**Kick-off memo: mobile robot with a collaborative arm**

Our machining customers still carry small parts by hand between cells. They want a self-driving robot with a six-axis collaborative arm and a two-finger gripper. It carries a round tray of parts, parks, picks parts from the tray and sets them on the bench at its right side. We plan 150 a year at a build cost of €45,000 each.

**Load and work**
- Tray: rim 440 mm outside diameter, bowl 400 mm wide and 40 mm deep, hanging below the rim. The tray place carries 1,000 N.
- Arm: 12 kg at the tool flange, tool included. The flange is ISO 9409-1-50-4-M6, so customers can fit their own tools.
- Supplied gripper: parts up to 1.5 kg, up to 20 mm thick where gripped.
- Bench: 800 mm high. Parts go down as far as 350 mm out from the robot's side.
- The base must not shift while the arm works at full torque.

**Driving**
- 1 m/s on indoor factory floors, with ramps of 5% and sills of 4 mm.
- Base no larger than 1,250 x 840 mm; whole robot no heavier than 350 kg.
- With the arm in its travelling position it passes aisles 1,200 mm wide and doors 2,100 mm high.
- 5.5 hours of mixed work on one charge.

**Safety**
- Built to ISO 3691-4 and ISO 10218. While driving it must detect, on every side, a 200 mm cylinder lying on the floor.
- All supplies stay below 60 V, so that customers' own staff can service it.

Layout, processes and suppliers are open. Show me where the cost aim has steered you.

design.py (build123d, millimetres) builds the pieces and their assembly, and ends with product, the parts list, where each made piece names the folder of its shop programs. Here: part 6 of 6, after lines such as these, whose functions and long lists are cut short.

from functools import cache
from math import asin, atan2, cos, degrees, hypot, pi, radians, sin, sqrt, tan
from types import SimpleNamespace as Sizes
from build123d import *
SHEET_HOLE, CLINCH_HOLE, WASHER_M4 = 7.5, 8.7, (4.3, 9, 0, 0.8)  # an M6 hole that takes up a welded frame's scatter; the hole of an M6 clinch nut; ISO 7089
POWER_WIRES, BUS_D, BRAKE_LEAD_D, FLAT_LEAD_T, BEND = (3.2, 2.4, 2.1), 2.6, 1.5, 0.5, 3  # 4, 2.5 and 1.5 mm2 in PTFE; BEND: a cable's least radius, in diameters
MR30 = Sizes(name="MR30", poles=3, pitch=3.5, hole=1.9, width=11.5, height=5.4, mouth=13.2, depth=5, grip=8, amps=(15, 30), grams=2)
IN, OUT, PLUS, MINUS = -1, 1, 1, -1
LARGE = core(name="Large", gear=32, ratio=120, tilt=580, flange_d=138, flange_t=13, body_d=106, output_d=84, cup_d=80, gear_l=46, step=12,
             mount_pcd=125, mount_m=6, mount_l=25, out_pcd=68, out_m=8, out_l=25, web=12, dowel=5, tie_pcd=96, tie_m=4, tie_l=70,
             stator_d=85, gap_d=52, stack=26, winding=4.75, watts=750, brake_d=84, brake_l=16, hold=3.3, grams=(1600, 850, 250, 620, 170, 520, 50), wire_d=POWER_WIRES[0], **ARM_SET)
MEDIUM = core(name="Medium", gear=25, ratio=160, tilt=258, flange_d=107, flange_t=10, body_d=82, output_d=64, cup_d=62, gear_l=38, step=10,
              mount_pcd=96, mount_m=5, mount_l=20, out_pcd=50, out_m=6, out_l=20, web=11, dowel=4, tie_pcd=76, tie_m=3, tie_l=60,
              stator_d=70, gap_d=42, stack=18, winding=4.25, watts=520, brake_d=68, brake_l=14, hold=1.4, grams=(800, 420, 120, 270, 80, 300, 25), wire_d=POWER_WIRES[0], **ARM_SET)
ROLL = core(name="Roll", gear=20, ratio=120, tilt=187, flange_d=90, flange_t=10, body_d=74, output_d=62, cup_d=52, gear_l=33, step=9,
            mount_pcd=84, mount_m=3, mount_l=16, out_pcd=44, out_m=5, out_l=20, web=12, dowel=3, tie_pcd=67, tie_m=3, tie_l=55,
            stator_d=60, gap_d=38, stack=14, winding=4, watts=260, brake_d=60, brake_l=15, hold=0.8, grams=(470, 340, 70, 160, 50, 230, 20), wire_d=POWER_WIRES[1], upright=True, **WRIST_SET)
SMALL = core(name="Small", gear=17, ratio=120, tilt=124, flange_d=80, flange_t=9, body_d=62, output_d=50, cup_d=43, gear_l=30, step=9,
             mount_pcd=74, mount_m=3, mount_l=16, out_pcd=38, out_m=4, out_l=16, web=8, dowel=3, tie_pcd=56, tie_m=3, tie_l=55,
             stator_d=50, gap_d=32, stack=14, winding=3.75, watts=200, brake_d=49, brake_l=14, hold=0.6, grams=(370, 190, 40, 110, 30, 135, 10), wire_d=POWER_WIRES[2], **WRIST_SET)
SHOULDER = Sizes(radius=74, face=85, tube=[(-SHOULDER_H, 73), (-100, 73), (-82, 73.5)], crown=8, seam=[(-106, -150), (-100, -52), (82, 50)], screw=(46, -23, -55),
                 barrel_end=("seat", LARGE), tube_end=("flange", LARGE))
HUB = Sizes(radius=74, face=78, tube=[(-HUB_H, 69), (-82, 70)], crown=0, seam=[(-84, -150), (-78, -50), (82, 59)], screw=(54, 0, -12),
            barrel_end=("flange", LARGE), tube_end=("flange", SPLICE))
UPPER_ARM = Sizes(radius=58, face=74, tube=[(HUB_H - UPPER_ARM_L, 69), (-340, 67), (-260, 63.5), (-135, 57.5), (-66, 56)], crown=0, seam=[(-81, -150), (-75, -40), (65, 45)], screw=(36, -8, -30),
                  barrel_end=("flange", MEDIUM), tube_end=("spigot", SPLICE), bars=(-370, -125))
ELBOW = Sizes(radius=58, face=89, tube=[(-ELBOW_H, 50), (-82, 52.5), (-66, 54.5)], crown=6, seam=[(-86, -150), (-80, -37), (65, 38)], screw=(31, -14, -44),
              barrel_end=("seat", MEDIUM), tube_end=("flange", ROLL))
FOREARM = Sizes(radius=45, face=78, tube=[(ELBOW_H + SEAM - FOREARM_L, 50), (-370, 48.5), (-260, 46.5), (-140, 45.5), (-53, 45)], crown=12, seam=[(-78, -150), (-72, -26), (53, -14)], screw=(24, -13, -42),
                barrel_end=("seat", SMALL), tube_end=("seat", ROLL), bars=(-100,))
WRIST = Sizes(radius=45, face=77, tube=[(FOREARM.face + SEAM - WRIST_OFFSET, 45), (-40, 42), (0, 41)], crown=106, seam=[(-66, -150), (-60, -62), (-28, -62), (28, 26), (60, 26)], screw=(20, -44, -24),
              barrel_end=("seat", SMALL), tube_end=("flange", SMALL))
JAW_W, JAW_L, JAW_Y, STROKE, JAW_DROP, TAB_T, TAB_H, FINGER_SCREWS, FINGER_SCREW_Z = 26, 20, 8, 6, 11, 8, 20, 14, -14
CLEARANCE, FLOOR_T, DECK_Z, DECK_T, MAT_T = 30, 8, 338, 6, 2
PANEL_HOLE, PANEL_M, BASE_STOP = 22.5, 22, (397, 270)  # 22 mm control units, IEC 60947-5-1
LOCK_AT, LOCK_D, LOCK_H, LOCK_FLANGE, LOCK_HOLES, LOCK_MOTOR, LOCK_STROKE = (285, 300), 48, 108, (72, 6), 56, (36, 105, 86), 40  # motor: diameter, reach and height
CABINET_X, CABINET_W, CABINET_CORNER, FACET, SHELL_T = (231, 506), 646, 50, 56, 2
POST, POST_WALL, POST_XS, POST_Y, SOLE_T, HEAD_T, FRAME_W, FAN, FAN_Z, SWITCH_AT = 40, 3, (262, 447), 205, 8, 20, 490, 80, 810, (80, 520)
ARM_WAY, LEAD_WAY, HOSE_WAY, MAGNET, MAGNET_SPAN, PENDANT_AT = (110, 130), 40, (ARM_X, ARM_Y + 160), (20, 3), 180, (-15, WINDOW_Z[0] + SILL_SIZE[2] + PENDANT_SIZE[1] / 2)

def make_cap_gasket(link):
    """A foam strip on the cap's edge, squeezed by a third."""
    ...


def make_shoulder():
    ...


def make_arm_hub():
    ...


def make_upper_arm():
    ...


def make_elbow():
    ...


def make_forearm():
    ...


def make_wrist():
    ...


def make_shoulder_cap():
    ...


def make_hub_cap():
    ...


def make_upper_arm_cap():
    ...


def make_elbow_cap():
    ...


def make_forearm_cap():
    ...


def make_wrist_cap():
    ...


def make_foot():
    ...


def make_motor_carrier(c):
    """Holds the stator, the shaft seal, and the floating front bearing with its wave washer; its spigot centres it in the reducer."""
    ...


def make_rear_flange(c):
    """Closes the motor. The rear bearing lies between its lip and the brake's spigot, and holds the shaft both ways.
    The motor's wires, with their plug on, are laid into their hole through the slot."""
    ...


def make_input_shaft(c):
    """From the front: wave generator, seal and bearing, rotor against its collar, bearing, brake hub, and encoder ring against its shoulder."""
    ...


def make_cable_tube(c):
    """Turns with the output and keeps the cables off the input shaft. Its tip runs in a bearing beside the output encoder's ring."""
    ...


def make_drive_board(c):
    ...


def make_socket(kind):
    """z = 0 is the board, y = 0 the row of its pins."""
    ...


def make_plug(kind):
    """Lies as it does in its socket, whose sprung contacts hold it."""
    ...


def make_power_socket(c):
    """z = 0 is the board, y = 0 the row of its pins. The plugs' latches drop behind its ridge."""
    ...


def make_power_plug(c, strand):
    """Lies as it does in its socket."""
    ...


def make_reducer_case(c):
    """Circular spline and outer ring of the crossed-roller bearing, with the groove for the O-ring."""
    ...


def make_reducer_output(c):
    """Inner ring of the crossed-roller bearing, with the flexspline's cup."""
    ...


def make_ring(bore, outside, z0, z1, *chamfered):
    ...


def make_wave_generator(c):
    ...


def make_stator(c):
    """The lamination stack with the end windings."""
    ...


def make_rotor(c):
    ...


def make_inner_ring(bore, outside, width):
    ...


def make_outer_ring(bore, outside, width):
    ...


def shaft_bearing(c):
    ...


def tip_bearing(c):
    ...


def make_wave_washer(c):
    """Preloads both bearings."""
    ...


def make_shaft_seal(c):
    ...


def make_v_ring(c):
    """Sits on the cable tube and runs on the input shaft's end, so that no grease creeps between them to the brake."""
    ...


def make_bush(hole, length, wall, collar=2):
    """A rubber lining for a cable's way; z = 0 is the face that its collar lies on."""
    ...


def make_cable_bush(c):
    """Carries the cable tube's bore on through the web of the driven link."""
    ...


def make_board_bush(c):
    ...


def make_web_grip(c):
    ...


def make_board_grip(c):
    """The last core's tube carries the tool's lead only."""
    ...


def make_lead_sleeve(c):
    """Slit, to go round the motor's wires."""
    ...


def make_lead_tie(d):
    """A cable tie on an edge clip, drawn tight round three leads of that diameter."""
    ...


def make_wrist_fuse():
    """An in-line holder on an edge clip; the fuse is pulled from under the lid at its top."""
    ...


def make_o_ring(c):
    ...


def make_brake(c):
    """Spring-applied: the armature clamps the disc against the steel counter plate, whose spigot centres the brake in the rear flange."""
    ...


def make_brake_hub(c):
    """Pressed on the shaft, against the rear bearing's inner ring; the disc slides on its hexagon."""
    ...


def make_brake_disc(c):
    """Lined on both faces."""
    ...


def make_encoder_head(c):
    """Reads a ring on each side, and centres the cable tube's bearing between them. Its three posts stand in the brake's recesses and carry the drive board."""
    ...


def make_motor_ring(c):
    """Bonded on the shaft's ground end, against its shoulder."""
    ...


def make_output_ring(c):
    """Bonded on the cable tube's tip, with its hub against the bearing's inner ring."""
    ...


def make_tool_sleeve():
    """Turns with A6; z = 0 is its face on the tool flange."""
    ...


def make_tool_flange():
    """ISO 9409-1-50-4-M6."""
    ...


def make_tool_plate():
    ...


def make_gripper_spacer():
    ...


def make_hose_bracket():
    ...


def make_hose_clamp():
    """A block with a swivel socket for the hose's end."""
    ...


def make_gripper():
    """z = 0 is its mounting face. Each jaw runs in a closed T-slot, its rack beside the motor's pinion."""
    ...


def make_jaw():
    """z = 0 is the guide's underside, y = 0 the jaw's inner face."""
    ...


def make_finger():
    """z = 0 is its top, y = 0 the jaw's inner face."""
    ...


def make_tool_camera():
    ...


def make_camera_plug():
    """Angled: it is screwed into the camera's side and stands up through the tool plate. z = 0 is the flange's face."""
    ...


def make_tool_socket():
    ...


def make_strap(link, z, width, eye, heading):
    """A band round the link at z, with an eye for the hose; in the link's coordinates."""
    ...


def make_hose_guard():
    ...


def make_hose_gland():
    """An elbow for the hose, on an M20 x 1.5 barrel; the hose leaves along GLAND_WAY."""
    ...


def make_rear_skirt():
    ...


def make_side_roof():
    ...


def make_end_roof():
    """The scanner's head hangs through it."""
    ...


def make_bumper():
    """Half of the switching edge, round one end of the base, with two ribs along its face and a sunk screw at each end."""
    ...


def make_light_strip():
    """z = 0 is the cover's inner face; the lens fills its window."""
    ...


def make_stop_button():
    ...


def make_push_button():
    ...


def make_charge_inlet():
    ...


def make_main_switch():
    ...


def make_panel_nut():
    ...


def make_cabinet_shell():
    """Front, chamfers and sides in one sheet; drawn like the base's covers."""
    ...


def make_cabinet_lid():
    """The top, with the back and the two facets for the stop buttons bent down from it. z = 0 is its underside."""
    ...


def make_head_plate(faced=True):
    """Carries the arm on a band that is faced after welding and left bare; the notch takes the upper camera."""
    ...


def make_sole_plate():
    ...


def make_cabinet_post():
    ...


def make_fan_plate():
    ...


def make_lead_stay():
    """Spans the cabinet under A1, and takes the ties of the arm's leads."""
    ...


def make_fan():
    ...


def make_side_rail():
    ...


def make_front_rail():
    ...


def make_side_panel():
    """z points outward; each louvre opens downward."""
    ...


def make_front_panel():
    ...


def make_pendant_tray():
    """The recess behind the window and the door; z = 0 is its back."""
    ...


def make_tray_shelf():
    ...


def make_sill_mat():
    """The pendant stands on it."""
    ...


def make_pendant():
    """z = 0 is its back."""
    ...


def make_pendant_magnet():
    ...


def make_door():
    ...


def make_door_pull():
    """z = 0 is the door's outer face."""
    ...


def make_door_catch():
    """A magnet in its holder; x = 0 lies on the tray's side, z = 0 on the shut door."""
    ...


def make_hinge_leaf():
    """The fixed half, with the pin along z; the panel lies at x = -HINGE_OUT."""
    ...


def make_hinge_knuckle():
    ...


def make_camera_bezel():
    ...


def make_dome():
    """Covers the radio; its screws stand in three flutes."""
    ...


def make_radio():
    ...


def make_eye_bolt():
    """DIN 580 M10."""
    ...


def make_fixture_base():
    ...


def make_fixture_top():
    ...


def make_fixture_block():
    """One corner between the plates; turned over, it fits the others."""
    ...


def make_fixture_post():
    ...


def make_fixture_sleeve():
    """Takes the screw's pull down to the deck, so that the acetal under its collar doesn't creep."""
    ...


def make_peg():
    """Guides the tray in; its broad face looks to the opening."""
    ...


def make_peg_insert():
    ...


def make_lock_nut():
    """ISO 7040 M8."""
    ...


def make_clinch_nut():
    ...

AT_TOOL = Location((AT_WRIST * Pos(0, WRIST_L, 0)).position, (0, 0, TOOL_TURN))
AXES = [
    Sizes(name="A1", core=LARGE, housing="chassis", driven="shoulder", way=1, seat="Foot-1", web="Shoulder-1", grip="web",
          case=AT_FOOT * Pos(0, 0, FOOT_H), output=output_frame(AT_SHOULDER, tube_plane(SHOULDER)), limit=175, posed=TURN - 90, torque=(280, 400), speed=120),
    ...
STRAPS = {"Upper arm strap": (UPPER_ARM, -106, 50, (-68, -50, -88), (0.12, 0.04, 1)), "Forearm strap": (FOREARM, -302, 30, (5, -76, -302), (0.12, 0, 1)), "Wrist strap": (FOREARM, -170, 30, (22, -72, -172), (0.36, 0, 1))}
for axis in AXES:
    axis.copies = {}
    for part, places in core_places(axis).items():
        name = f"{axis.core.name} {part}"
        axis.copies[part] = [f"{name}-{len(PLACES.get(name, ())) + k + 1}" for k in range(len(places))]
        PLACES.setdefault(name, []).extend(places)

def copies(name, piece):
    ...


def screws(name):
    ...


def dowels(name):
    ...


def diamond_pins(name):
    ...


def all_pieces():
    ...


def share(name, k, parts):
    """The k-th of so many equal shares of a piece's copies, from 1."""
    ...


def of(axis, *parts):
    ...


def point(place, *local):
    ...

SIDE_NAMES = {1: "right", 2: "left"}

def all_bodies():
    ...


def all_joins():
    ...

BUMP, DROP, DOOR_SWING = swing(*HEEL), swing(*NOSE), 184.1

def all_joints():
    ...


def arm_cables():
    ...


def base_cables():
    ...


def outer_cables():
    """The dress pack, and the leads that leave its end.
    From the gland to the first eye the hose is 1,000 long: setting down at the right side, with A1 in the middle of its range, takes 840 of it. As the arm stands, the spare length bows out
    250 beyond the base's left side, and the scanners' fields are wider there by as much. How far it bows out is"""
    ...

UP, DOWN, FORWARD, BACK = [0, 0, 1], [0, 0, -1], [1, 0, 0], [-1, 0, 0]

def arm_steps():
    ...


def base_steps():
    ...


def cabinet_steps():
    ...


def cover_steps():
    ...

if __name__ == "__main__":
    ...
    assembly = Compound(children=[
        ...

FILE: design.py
        *copies("Rear skirt", make_rear_skirt()),  # Rear skirt
        *copies("Side roof", make_side_roof()),  # Side roof
        *copies("End roof", make_end_roof()),  # End roof
        *screws("Cover screw"),  # Cover screw
        *copies("Bumper", make_bumper()),  # Bumper
        *screws("Bumper screw"),  # Bumper screw
        *copies("Light strip", make_light_strip()),  # Light strip
        *copies("Stop collar", make_ring(PANEL_HOLE, 44, 0, 1)),  # Stop collar
        *copies("Stop button", make_stop_button()),  # Stop button
        *copies("Push button", make_push_button()),  # Push button
        *copies("Charge inlet", make_charge_inlet()),  # Charge inlet
        *copies("Main switch", make_main_switch()),  # Main switch
        *copies("Panel nut", make_panel_nut()),  # Panel nut
        *copies("Sole plate", make_sole_plate()),  # Sole plate
        *copies("Cabinet post", make_cabinet_post()),  # Cabinet post
        *copies("Head plate", make_head_plate()),  # Head plate
        *screws("Cabinet bolt"),  # Cabinet bolt
        *copies("Cabinet nut", make_lock_nut()),  # Cabinet nut
        *copies("Fan plate", make_fan_plate()),  # Fan plate
        *copies("Lead stay", make_lead_stay()),  # Lead stay
        *copies("Fan", make_fan()),  # Fan
        *screws("Fan screw"),  # Fan screw
        *copies("Cabinet shell", make_cabinet_shell()),  # Cabinet shell
        *copies("Cabinet lid", make_cabinet_lid()),  # Cabinet lid
        *screws("Lid screw"),  # Lid screw
        *copies("Side rail", make_side_rail()),  # Side rail
        *copies("Front rail", make_front_rail()),  # Front rail
        *copies("Side panel", make_side_panel()),  # Side panel
        *copies("Front panel", make_front_panel()),  # Front panel
        *copies("Clinch nut", make_clinch_nut()),  # Clinch nut
        *screws("Panel screw"),  # Panel screw
        *copies("Pendant tray", make_pendant_tray()),  # Pendant tray
        *copies("Tray shelf", make_tray_shelf()),  # Tray shelf
        *copies("Sill mat", make_sill_mat()),  # Sill mat
        *copies("Pendant", make_pendant()),  # Pendant
        *copies("Pendant magnet", make_pendant_magnet()),  # Pendant magnet
        *copies("Pendant bush", make_bush(PANEL_HOLE, SHELL_T, 8)),  # Pendant bush
        *copies("Door", make_door()),  # Door
        *copies("Door pull", make_door_pull()),  # Door pull
        *copies("Door catch", make_door_catch()),  # Door catch
        *copies("Hinge leaf", make_hinge_leaf()),  # Hinge leaf
        *copies("Hinge knuckle", make_hinge_knuckle()),  # Hinge knuckle
        *copies("Camera bezel", make_camera_bezel()),  # Camera bezel
        *copies("Lid bush", make_bush(LEAD_WAY, SHELL_T + HEAD_T, 3)),  # Lid bush

        *copies("Radio", make_radio()),  # Radio
        *copies("Dome", make_dome()),  # Dome
        *screws("Dome screw"),  # Dome screw
        *copies("Eye bolt", make_eye_bolt()),  # Eye bolt
        *copies("Fixture base", make_fixture_base()),  # Fixture base
        *copies("Fixture block", make_fixture_block()),  # Fixture block
        *copies("Fixture post", make_fixture_post()),  # Fixture post
        *copies("Fixture top", make_fixture_top()),  # Fixture top
        *copies("Peg", make_peg()),  # Peg
        *copies("Peg insert", make_peg_insert()),  # Peg insert
        *screws("Peg screw"),  # Peg screw
        *copies("Fixture sleeve", make_fixture_sleeve()),  # Fixture sleeve
        *screws("Fixture screw"),  # Fixture screw
        *copies("Foot", make_foot()),  # Foot
        *dowels("Foot dowel"),  # Foot dowel
        *diamond_pins("Foot diamond pin"),  # Foot diamond pin
        *screws("Foot screw"),  # Foot screw
        *copies("Hose gland", make_hose_gland()),  # Hose gland
        *copies("Shoulder", make_shoulder()),  # Shoulder
        *copies("Arm hub", make_arm_hub()),  # Arm hub
        *copies("Upper arm", make_upper_arm()),  # Upper arm
        *copies("Elbow", make_elbow()),  # Elbow
        *copies("Forearm", make_forearm()),  # Forearm
        *copies("Wrist", make_wrist()),  # Wrist
        *copies("Shoulder cap", make_shoulder_cap()),  # Shoulder cap
        *copies("Hub cap", make_hub_cap()),  # Hub cap
        *copies("Upper arm cap", make_upper_arm_cap()),  # Upper arm cap
        *copies("Elbow cap", make_elbow_cap()),  # Elbow cap
        *copies("Forearm cap", make_forearm_cap()),  # Forearm cap
        *copies("Wrist cap", make_wrist_cap()),  # Wrist cap
        *copies("Shoulder gasket", make_cap_gasket(SHOULDER)),  # Shoulder gasket
        *copies("Hub gasket", make_cap_gasket(HUB)),  # Hub gasket
        *copies("Upper arm gasket", make_cap_gasket(UPPER_ARM)),  # Upper arm gasket
        *copies("Elbow gasket", make_cap_gasket(ELBOW)),  # Elbow gasket
        *copies("Forearm gasket", make_cap_gasket(FOREARM)),  # Forearm gasket
        *copies("Wrist gasket", make_cap_gasket(WRIST)),  # Wrist gasket
        *screws("Cap screw"),  # Cap screw
        *screws("Splice screw"),  # Splice screw
        *dowels("Splice dowel"),  # Splice dowel
        *copies("Arm lead tie", make_lead_tie(POWER_WIRES[0])),  # Arm lead tie
        *copies("Wrist lead tie", make_lead_tie(BUS_D)),  # Wrist lead tie
        *copies("Wrist fuse", make_wrist_fuse()),  # Wrist fuse
        *copies("Tool sleeve", make_tool_sleeve()),  # Tool sleeve
        *copies("Tool socket", make_tool_socket()),  # Tool socket
        *copies("Tool flange", make_tool_flange()),  # Tool flange
        *screws("Flange screw"),  # Flange screw
        *dowels("Tool dowel"),  # Tool dowel
        *copies("Tool plate", make_tool_plate()),  # Tool plate
        *screws("Tool screw"),  # Tool screw
        *copies("Gripper spacer", make_gripper_spacer()),  # Gripper spacer
        *copies("Gripper", make_gripper()),  # Gripper
        *screws("Gripper screw"),  # Gripper screw
        *copies("Jaw", make_jaw()),  # Jaw
        *copies("Finger", make_finger()),  # Finger
        *copies("Finger washer", make_ring(*WASHER_M4)),  # Finger washer
        *screws("Finger screw"),  # Finger screw
        *copies("Tool camera", make_tool_camera()),  # Tool camera
        *copies("Camera plug", make_camera_plug()),  # Camera plug
        *screws("Camera screw"),  # Camera screw
        *copies("Hose bracket", make_hose_bracket()),  # Hose bracket
        *copies("Hose clamp", make_hose_clamp()),  # Hose clamp
        *screws("Bracket screw"),  # Bracket screw
        *copies("Upper arm strap", make_strap(*STRAPS["Upper arm strap"])),  # Upper arm strap
        *copies("Forearm strap", make_strap(*STRAPS["Forearm strap"])),  # Forearm strap
        *copies("Wrist strap", make_strap(*STRAPS["Wrist strap"])),  # Wrist strap
        *copies("Hose guard", make_hose_guard()),  # Hose guard
        *copies("Large reducer case", make_reducer_case(LARGE)),  # Large reducer case
        *copies("Large motor carrier", make_motor_carrier(LARGE)),  # Large motor carrier
        *copies("Large stator", make_stator(LARGE)),  # Large stator
        *copies("Large rear flange", make_rear_flange(LARGE)),  # Large rear flange
        *copies("Large shaft seal", make_shaft_seal(LARGE)),  # Large shaft seal
        *copies("Large wave washer", make_wave_washer(LARGE)),  # Large wave washer
        *copies("Large brake", make_brake(LARGE)),  # Large brake
        *copies("Large encoder head", make_encoder_head(LARGE)),  # Large encoder head
        *copies("Large input shaft", make_input_shaft(LARGE)),  # Large input shaft
        *copies("Large rotor", make_rotor(LARGE)),  # Large rotor
        *copies("Large wave generator", make_wave_generator(LARGE)),  # Large wave generator
        *copies("Large brake hub", make_brake_hub(LARGE)),  # Large brake hub
        *copies("Large brake disc", make_brake_disc(LARGE)),  # Large brake disc
        *copies("Large motor ring", make_motor_ring(LARGE)),  # Large motor ring
        *copies("Large reducer output", make_reducer_output(LARGE)),  # Large reducer output
        *copies("Large cable tube", make_cable_tube(LARGE)),  # Large cable tube
        *copies("Large output ring", make_output_ring(LARGE)),  # Large output ring
        *copies("Large V-ring", make_v_ring(LARGE)),  # Large V-ring
        *copies("Large inner ring", make_inner_ring(*shaft_bearing(LARGE))),  # Large inner ring
        *copies("Large outer ring", make_outer_ring(*shaft_bearing(LARGE))),  # Large outer ring
        *copies("Large tip inner ring", make_inner_ring(*tip_bearing(LARGE))),  # Large tip inner ring
        *copies("Large tip outer ring", make_outer_ring(*tip_bearing(LARGE))),  # Large tip outer ring
        *copies("Large O-ring", make_o_ring(LARGE)),  # Large O-ring
        *copies("Large drive board", make_drive_board(LARGE)),  # Large drive board
        *copies("Large power socket", make_power_socket(LARGE)),  # Large power socket
        *copies("Large power plug", make_power_plug(LARGE, PLUS)),  # Large power plug
        *copies("Large return plug", make_power_plug(LARGE, MINUS)),  # Large return plug
        *copies("Large motor socket", make_socket(MR30)),  # Large motor socket
        *copies("Large motor plug", make_plug(MR30)),  # Large motor plug
        *dowels("Large dowel"),  # Large dowel
        *diamond_pins("Large seat dowel"),  # Large seat dowel
        *copies("Large lead sleeve", make_lead_sleeve(LARGE)),  # Large lead sleeve
        *copies("Large cable bush", make_cable_bush(LARGE)),  # Large cable bush
        *copies("Large web grip", make_web_grip(LARGE)),  # Large web grip
        *copies("Large board bush", make_board_bush(LARGE)),  # Large board bush
        *copies("Large board grip", make_board_grip(LARGE)),  # Large board grip
        *screws("Large tie screw"),  # Large tie screw
        *screws("Large board screw"),  # Large board screw
        *screws("Large mount screw"),  # Large mount screw
        *screws("Large output screw"),  # Large output screw
        *copies("Medium reducer case", make_reducer_case(MEDIUM)),  # Medium reducer case
        *copies("Medium motor carrier", make_motor_carrier(MEDIUM)),  # Medium motor carrier
        *copies("Medium stator", make_stator(MEDIUM)),  # Medium stator
        *copies("Medium rear flange", make_rear_flange(MEDIUM)),  # Medium rear flange
        *copies("Medium shaft seal", make_shaft_seal(MEDIUM)),  # Medium shaft seal
        *copies("Medium wave washer", make_wave_washer(MEDIUM)),  # Medium wave washer
        *copies("Medium brake", make_brake(MEDIUM)),  # Medium brake
        *copies("Medium encoder head", make_encoder_head(MEDIUM)),  # Medium encoder head
        *copies("Medium input shaft", make_input_shaft(MEDIUM)),  # Medium input shaft
        *copies("Medium rotor", make_rotor(MEDIUM)),  # Medium rotor
        *copies("Medium wave generator", make_wave_generator(MEDIUM)),  # Medium wave generator
        *copies("Medium brake hub", make_brake_hub(MEDIUM)),  # Medium brake hub
        *copies("Medium brake disc", make_brake_disc(MEDIUM)),  # Medium brake disc
        *copies("Medium motor ring", make_motor_ring(MEDIUM)),  # Medium motor ring
        *copies("Medium reducer output", make_reducer_output(MEDIUM)),  # Medium reducer output
        *copies("Medium cable tube", make_cable_tube(MEDIUM)),  # Medium cable tube
        *copies("Medium output ring", make_output_ring(MEDIUM)),  # Medium output ring
        *copies("Medium V-ring", make_v_ring(MEDIUM)),  # Medium V-ring
        *copies("Medium inner ring", make_inner_ring(*shaft_bearing(MEDIUM))),  # Medium inner ring
        *copies("Medium outer ring", make_outer_ring(*shaft_bearing(MEDIUM))),  # Medium outer ring
        *copies("Medium tip inner ring", make_inner_ring(*tip_bearing(MEDIUM))),  # Medium tip inner ring
        *copies("Medium tip outer ring", make_outer_ring(*tip_bearing(MEDIUM))),  # Medium tip outer ring
        *copies("Medium O-ring", make_o_ring(MEDIUM)),  # Medium O-ring
        *copies("Medium drive board", make_drive_board(MEDIUM)),  # Medium drive board
        *copies("Medium power socket", make_power_socket(MEDIUM)),  # Medium power socket
        *copies("Medium power plug", make_power_plug(MEDIUM, PLUS)),  # Medium power plug
        *copies("Medium return plug", make_power_plug(MEDIUM, MINUS)),  # Medium return plug
        *copies("Medium motor socket", make_socket(MR30)),  # Medium motor socket
        *copies("Medium motor plug", make_plug(MR30)),  # Medium motor plug
        *dowels("Medium dowel"),  # Medium dowel
        *diamond_pins("Medium seat dowel"),  # Medium seat dowel
        *copies("Medium lead sleeve", make_lead_sleeve(MEDIUM)),  # Medium lead sleeve
        *copies("Medium cable bush", make_cable_bush(MEDIUM)),  # Medium cable bush
        *copies("Medium board grip", make_board_grip(MEDIUM)),  # Medium board grip
        *screws("Medium tie screw"),  # Medium tie screw
        *screws("Medium board screw"),  # Medium board screw
        *screws("Medium mount screw"),  # Medium mount screw
        *screws("Medium output screw"),  # Medium output screw
        *copies("Roll reducer case", make_reducer_case(ROLL)),  # Roll reducer case
        *copies("Roll motor carrier", make_motor_carrier(ROLL)),  # Roll motor carrier
        *copies("Roll stator", make_stator(ROLL)),  # Roll stator
        *copies("Roll rear flange", make_rear_flange(ROLL)),  # Roll rear flange
        *copies("Roll shaft seal", make_shaft_seal(ROLL)),  # Roll shaft seal
        *copies("Roll wave washer", make_wave_washer(ROLL)),  # Roll wave washer
        *copies("Roll brake", make_brake(ROLL)),  # Roll brake
        *copies("Roll encoder head", make_encoder_head(ROLL)),  # Roll encoder head
        *copies("Roll input shaft", make_input_shaft(ROLL)),  # Roll input shaft
        *copies("Roll rotor", make_rotor(ROLL)),  # Roll rotor
        *copies("Roll wave generator", make_wave_generator(ROLL)),  # Roll wave generator
        *copies("Roll brake hub", make_brake_hub(ROLL)),  # Roll brake hub
        *copies("Roll brake disc", make_brake_disc(ROLL)),  # Roll brake disc
        *copies("Roll motor ring", make_motor_ring(ROLL)),  # Roll motor ring
        *copies("Roll reducer output", make_reducer_output(ROLL)),  # Roll reducer output
        *copies("Roll cable tube", make_cable_tube(ROLL)),  # Roll cable tube
        *copies("Roll output ring", make_output_ring(ROLL)),  # Roll output ring
        *copies("Roll V-ring", make_v_ring(ROLL)),  # Roll V-ring
        *copies("Roll inner ring", make_inner_ring(*shaft_bearing(ROLL))),  # Roll inner ring
        *copies("Roll outer ring", make_outer_ring(*shaft_bearing(ROLL))),  # Roll outer ring
        *copies("Roll tip inner ring", make_inner_ring(*tip_bearing(ROLL))),  # Roll tip inner ring
        *copies("Roll tip outer ring", make_outer_ring(*tip_bearing(ROLL))),  # Roll tip outer ring
        *copies("Roll O-ring", make_o_ring(ROLL)),  # Roll O-ring
        *copies("Roll drive board", make_drive_board(ROLL)),  # Roll drive board
        *copies("Roll power socket", make_power_socket(ROLL)),  # Roll power socket
        *copies("Roll power plug", make_power_plug(ROLL, PLUS)),  # Roll power plug
        *copies("Roll return plug", make_power_plug(ROLL, MINUS)),  # Roll return plug
        *copies("Roll motor socket", make_socket(MR30)),  # Roll motor socket
        *copies("Roll motor plug", make_plug(MR30)),  # Roll motor plug
        *dowels("Roll dowel"),  # Roll dowel
        *diamond_pins("Roll seat dowel"),  # Roll seat dowel
        *copies("Roll lead sleeve", make_lead_sleeve(ROLL)),  # Roll lead sleeve
        *copies("Roll web grip", make_web_grip(ROLL)),  # Roll web grip
        *copies("Roll board bush", make_board_bush(ROLL)),  # Roll board bush
        *screws("Roll tie screw"),  # Roll tie screw
        *screws("Roll board screw"),  # Roll board screw
        *screws("Roll mount screw"),  # Roll mount screw
        *screws("Roll output screw"),  # Roll output screw
        *copies("Small reducer case", make_reducer_case(SMALL)),  # Small reducer case
        *copies("Small motor carrier", make_motor_carrier(SMALL)),  # Small motor carrier
        *copies("Small stator", make_stator(SMALL)),  # Small stator
        *copies("Small rear flange", make_rear_flange(SMALL)),  # Small rear flange
        *copies("Small shaft seal", make_shaft_seal(SMALL)),  # Small shaft seal
        *copies("Small wave washer", make_wave_washer(SMALL)),  # Small wave washer
        *copies("Small brake", make_brake(SMALL)),  # Small brake
        *copies("Small encoder head", make_encoder_head(SMALL)),  # Small encoder head
        *copies("Small input shaft", make_input_shaft(SMALL)),  # Small input shaft
        *copies("Small rotor", make_rotor(SMALL)),  # Small rotor
        *copies("Small wave generator", make_wave_generator(SMALL)),  # Small wave generator
        *copies("Small brake hub", make_brake_hub(SMALL)),  # Small brake hub
        *copies("Small brake disc", make_brake_disc(SMALL)),  # Small brake disc
        *copies("Small motor ring", make_motor_ring(SMALL)),  # Small motor ring
        *copies("Small reducer output", make_reducer_output(SMALL)),  # Small reducer output
        *copies("Small cable tube", make_cable_tube(SMALL)),  # Small cable tube
        *copies("Small output ring", make_output_ring(SMALL)),  # Small output ring
        *copies("Small V-ring", make_v_ring(SMALL)),  # Small V-ring
        *copies("Small inner ring", make_inner_ring(*shaft_bearing(SMALL))),  # Small inner ring
        *copies("Small outer ring", make_outer_ring(*shaft_bearing(SMALL))),  # Small outer ring
        *copies("Small tip inner ring", make_inner_ring(*tip_bearing(SMALL))),  # Small tip inner ring
        *copies("Small tip outer ring", make_outer_ring(*tip_bearing(SMALL))),  # Small tip outer ring
        *copies("Small O-ring", make_o_ring(SMALL)),  # Small O-ring
        *copies("Small drive board", make_drive_board(SMALL)),  # Small drive board
        *copies("Small power socket", make_power_socket(SMALL)),  # Small power socket
        *copies("Small power plug", make_power_plug(SMALL, PLUS)),  # Small power plug
        *copies("Small return plug", make_power_plug(SMALL, MINUS)),  # Small return plug
        *copies("Small motor socket", make_socket(MR30)),  # Small motor socket
        *copies("Small motor plug", make_plug(MR30)),  # Small motor plug
        *diamond_pins("Small dowel"),  # Small dowel
        *diamond_pins("Small seat dowel"),  # Small seat dowel
        *copies("Small lead sleeve", make_lead_sleeve(SMALL)),  # Small lead sleeve
        *copies("Small cable bush", make_cable_bush(SMALL)),  # Small cable bush
        *copies("Small web grip", make_web_grip(SMALL)),  # Small web grip
        *copies("Small board bush", make_board_bush(SMALL)),  # Small board bush
        *copies("Small board grip", make_board_grip(SMALL)),  # Small board grip
        *screws("Small tie screw"),  # Small tie screw
        *screws("Small board screw"),  # Small board screw
        *screws("Small mount screw"),  # Small mount screw
        *screws("Small output screw"),  # Small output screw
    ])

    product = {
        "name": "Mobile manipulator with a six-axis collaborative arm",
        "yearly": 150,
        "pieces": all_pieces(),
        "bodies": all_bodies(),
        "joins": all_joins(),
        "joints": all_joints(),
        "stops": [
            *({"joint": f"{side} rocker", "at": at, "between": [f"Rocker-{k}", buffer]} for k, side in SIDE_NAMES.items() for at, buffer in zip((-DROP, BUMP), share("Buffer", k, 2))),
            *({"joint": f"{side} lock", "at": at, "between": [f"Lock ram-{k}", f"Lock case-{k}"]} for k, side in SIDE_NAMES.items() for at in (0, LOCK_STROKE)),
            *({"joint": f"jaw {k}", "at": at, "between": [f"Jaw-{k}", "Gripper-1"]} for k in (1, 2) for at in (-STROKE, STROKE)),
            {"joint": "door", "at": 0, "between": ["Door-1", "Door catch-1"]},
            {"joint": "door", "at": DOOR_SWING, "between": ["Door pull-1", "Cabinet shell-1"]},
        ],
        "couples": [
            *({"follows": f"{axis.name} rotor", "drive": axis.name, "ratio": -axis.core.ratio, "between": of(axis, "wave generator", "reducer output"), "unit": True} for axis in AXES),
            {"follows": "jaw 2", "drive": "jaw 1", "ratio": 1, "between": ["Jaw-2", "Jaw-1"], "unit": True},
        ],
        "drives": [
            *({"joint": axis.name, "by": of(axis, "stator", "rotor"), "rated": axis.torque[0], "peak": axis.torque[1], "speed": axis.speed, "brake": True} for axis in AXES),
            *({"joint": f"{side} wheel", "by": [f"Drive case-{k}", f"Drive output-{k}"], "rated": 25, "peak": 60, "speed": 640, "brake": True} for k, side in SIDE_NAMES.items()),
            *({"joint": f"{side} lock", "by": [f"Lock case-{k}", f"Lock ram-{k}"], "rated": 1000, "peak": 1500, "speed": 30, "brake": True} for k, side in SIDE_NAMES.items()),
            {"joint": "jaw 1", "by": ["Gripper-1", "Jaw-1"], "rated": 140, "peak": 200, "speed": 50, "brake": True},
        ],
        "tools": [{"on": "Tool flange-1", "at": point(AT_TOOL), "payload_kg": 12}],
        "rolls": {"along": FORWARD, "wheels": [*([f"{side} wheel", f"Wheel-{k}"] for k, side in SIDE_NAMES.items()), *([f"castor {k}", f"Castor wheel-{k}"] for k in range(1, 5))]},
        # Rails. The key switch wakes the battery (51.2 V, 100 A main fuse), and its second pole lets a charger in; with it off, every rail is dead. At under 60 V, no metal needs an earth.
        #   Drive rail, 48 V: through both contactors to the distribution block, then 2 x 45 A peak to the wheel drivers, or 30 A (60 A peak) to the arm controller; base and arm move in turn.
        #     The second contactor closes first, the precharge unit fills the capacitors past the first (6 A at most), and then that one closes.
        #   Standby rail, 48 V, 2 A fuse, ahead of the contactors: through block and arm controller into the bus lead, for the joints' logic and brakes.
        #   24 V 20 A (converter on its own 15 A fuse, ahead of the contactors): computer, network switch, safety controller, scanners, floor locks, the wheel drivers' logic and brakes, and the arm controller's logic,
        #     whose ports feed fans, pendant, radio and tool camera. The computer's ports feed the light strips, with their data. 5 V: depth cameras, from the ports of computer and arm controller.
        #   Charging: the contact block through the charge relay, which closes only when docked, and its 40 A fuse; the socket through the inlet relay and its 25 A fuse. Both return to the distribution block.
        #     The charger itself feeds the inlet relay's coil, through the socket's pilot contact and the key switch: without a plug the socket's pins are dead, and without the key a charger reaches nothing.
        #     The socket's interlock contact is an input of the safety controller, which keeps the drives' torque off while a plug is in.
        # Data. The battery gives the computer its charge, current and cell temperatures by CAN, and its warning contact has the safety controller stop the drives before the management board cuts off.
        #   The network switch joins computer, both scanners, arm controller and radio. The scanners' safe outputs have leads of their own to the safety controller.
        # Floor locks: 24 V from the distribution block; command and end switches by a lead from the safety controller, which frees the wheels only with both drawn in, and the arm's full speed only with both set.
        # Wheel motors, their brakes and encoders: each from its wheel driver, by one hybrid lead; the safety controller's lead gives the drivers their 24 V and bus, and takes their torque off.
        # A1 to A6: two 48 V wires run from the arm controller from board to board, through the cable tubes: 4 mm2 to A3, 2.5 mm2 on through the 20 A fuse under the forearm's cap to A4, then 1.5 mm2.
        #   Beside them runs the bus lead: standby rail, CAN, ground and two safe-torque-off lines. Each board drives its motor (three wires), releases its brake (two) and reads both encoder rings (flat lead).
        #   All three twist between a grip and a tie, over 330 mm at A1, 350 at A2, 310 at A3, 350 at A4 and 220 at A5; from there to their plugs they lie still.
        #   Motor current, rated and peak: A1 and A2 16 and 22 A, A3 11 and 18 A, on boards for 23 A; A4 5.4 and 9 A, A5 and A6 4.2 and 6.5 A, on boards for 9 A. Contact is sensed by current and by the two encoders.
        #   Gripper: from A6's board through its 1 A fuse, by the tool socket; its jaw sensors report through the hose. Tool camera: 24 V and data by one lead, through the hose.
        # Stop buttons and bumper halves: two-channel inputs of the safety controller, which takes the torque off and drops both contactors; all brakes close. The scanners stop the drives and leave the contactors shut.
        # Brakes are let off after a stop, only while a button is held: the arm's one by one from the pendant, the wheels' by a push button in the front skirt (the other is the reset).
        #   With the battery flat, a charger on the socket feeds the standby and 24 V rails for this, once the key is turned.
        "cables": base_cables() + arm_cables() + outer_cables(),
        "order": base_steps() + cabinet_steps() + cover_steps() + arm_steps(),
        "show": [
            {"move": {"roll": 400}, "seconds": 1.0},
            {"move": {"right lock": CLEARANCE, "left lock": CLEARANCE}, "seconds": 1.0},
            {"move": {"A1": 5, "A2": -66, "A3": -7, "A5": 59, "jaw 1": STROKE}, "seconds": 1.3},
            {"move": {"jaw 1": -STROKE}, "seconds": 0.4},
            {"move": {"A1": 15, "A2": -5, "A3": -15, "A4": 25, "A5": -10, "A6": 30}, "seconds": 1.2},
            {"move": {"A1": 85, "A2": -46, "A3": -38, "A4": 0, "A5": 8, "A6": 60}, "seconds": 1.3},
            {"move": {"jaw 1": STROKE}, "seconds": 0.4},
            {"move": {"A1": 0, "A2": 0, "A3": 0, "A5": 0, "A6": 0, "jaw 1": 0}, "seconds": 1.2},
        ],
        "carries": [{"on": ["Fixture top-1"], "newtons": 1000}],
        "spec": {"grams": 270000, "volts": 51.2, "run_hours": 5.5, "mates": [["Tool flange-1", "PCD 50"]]},
    }
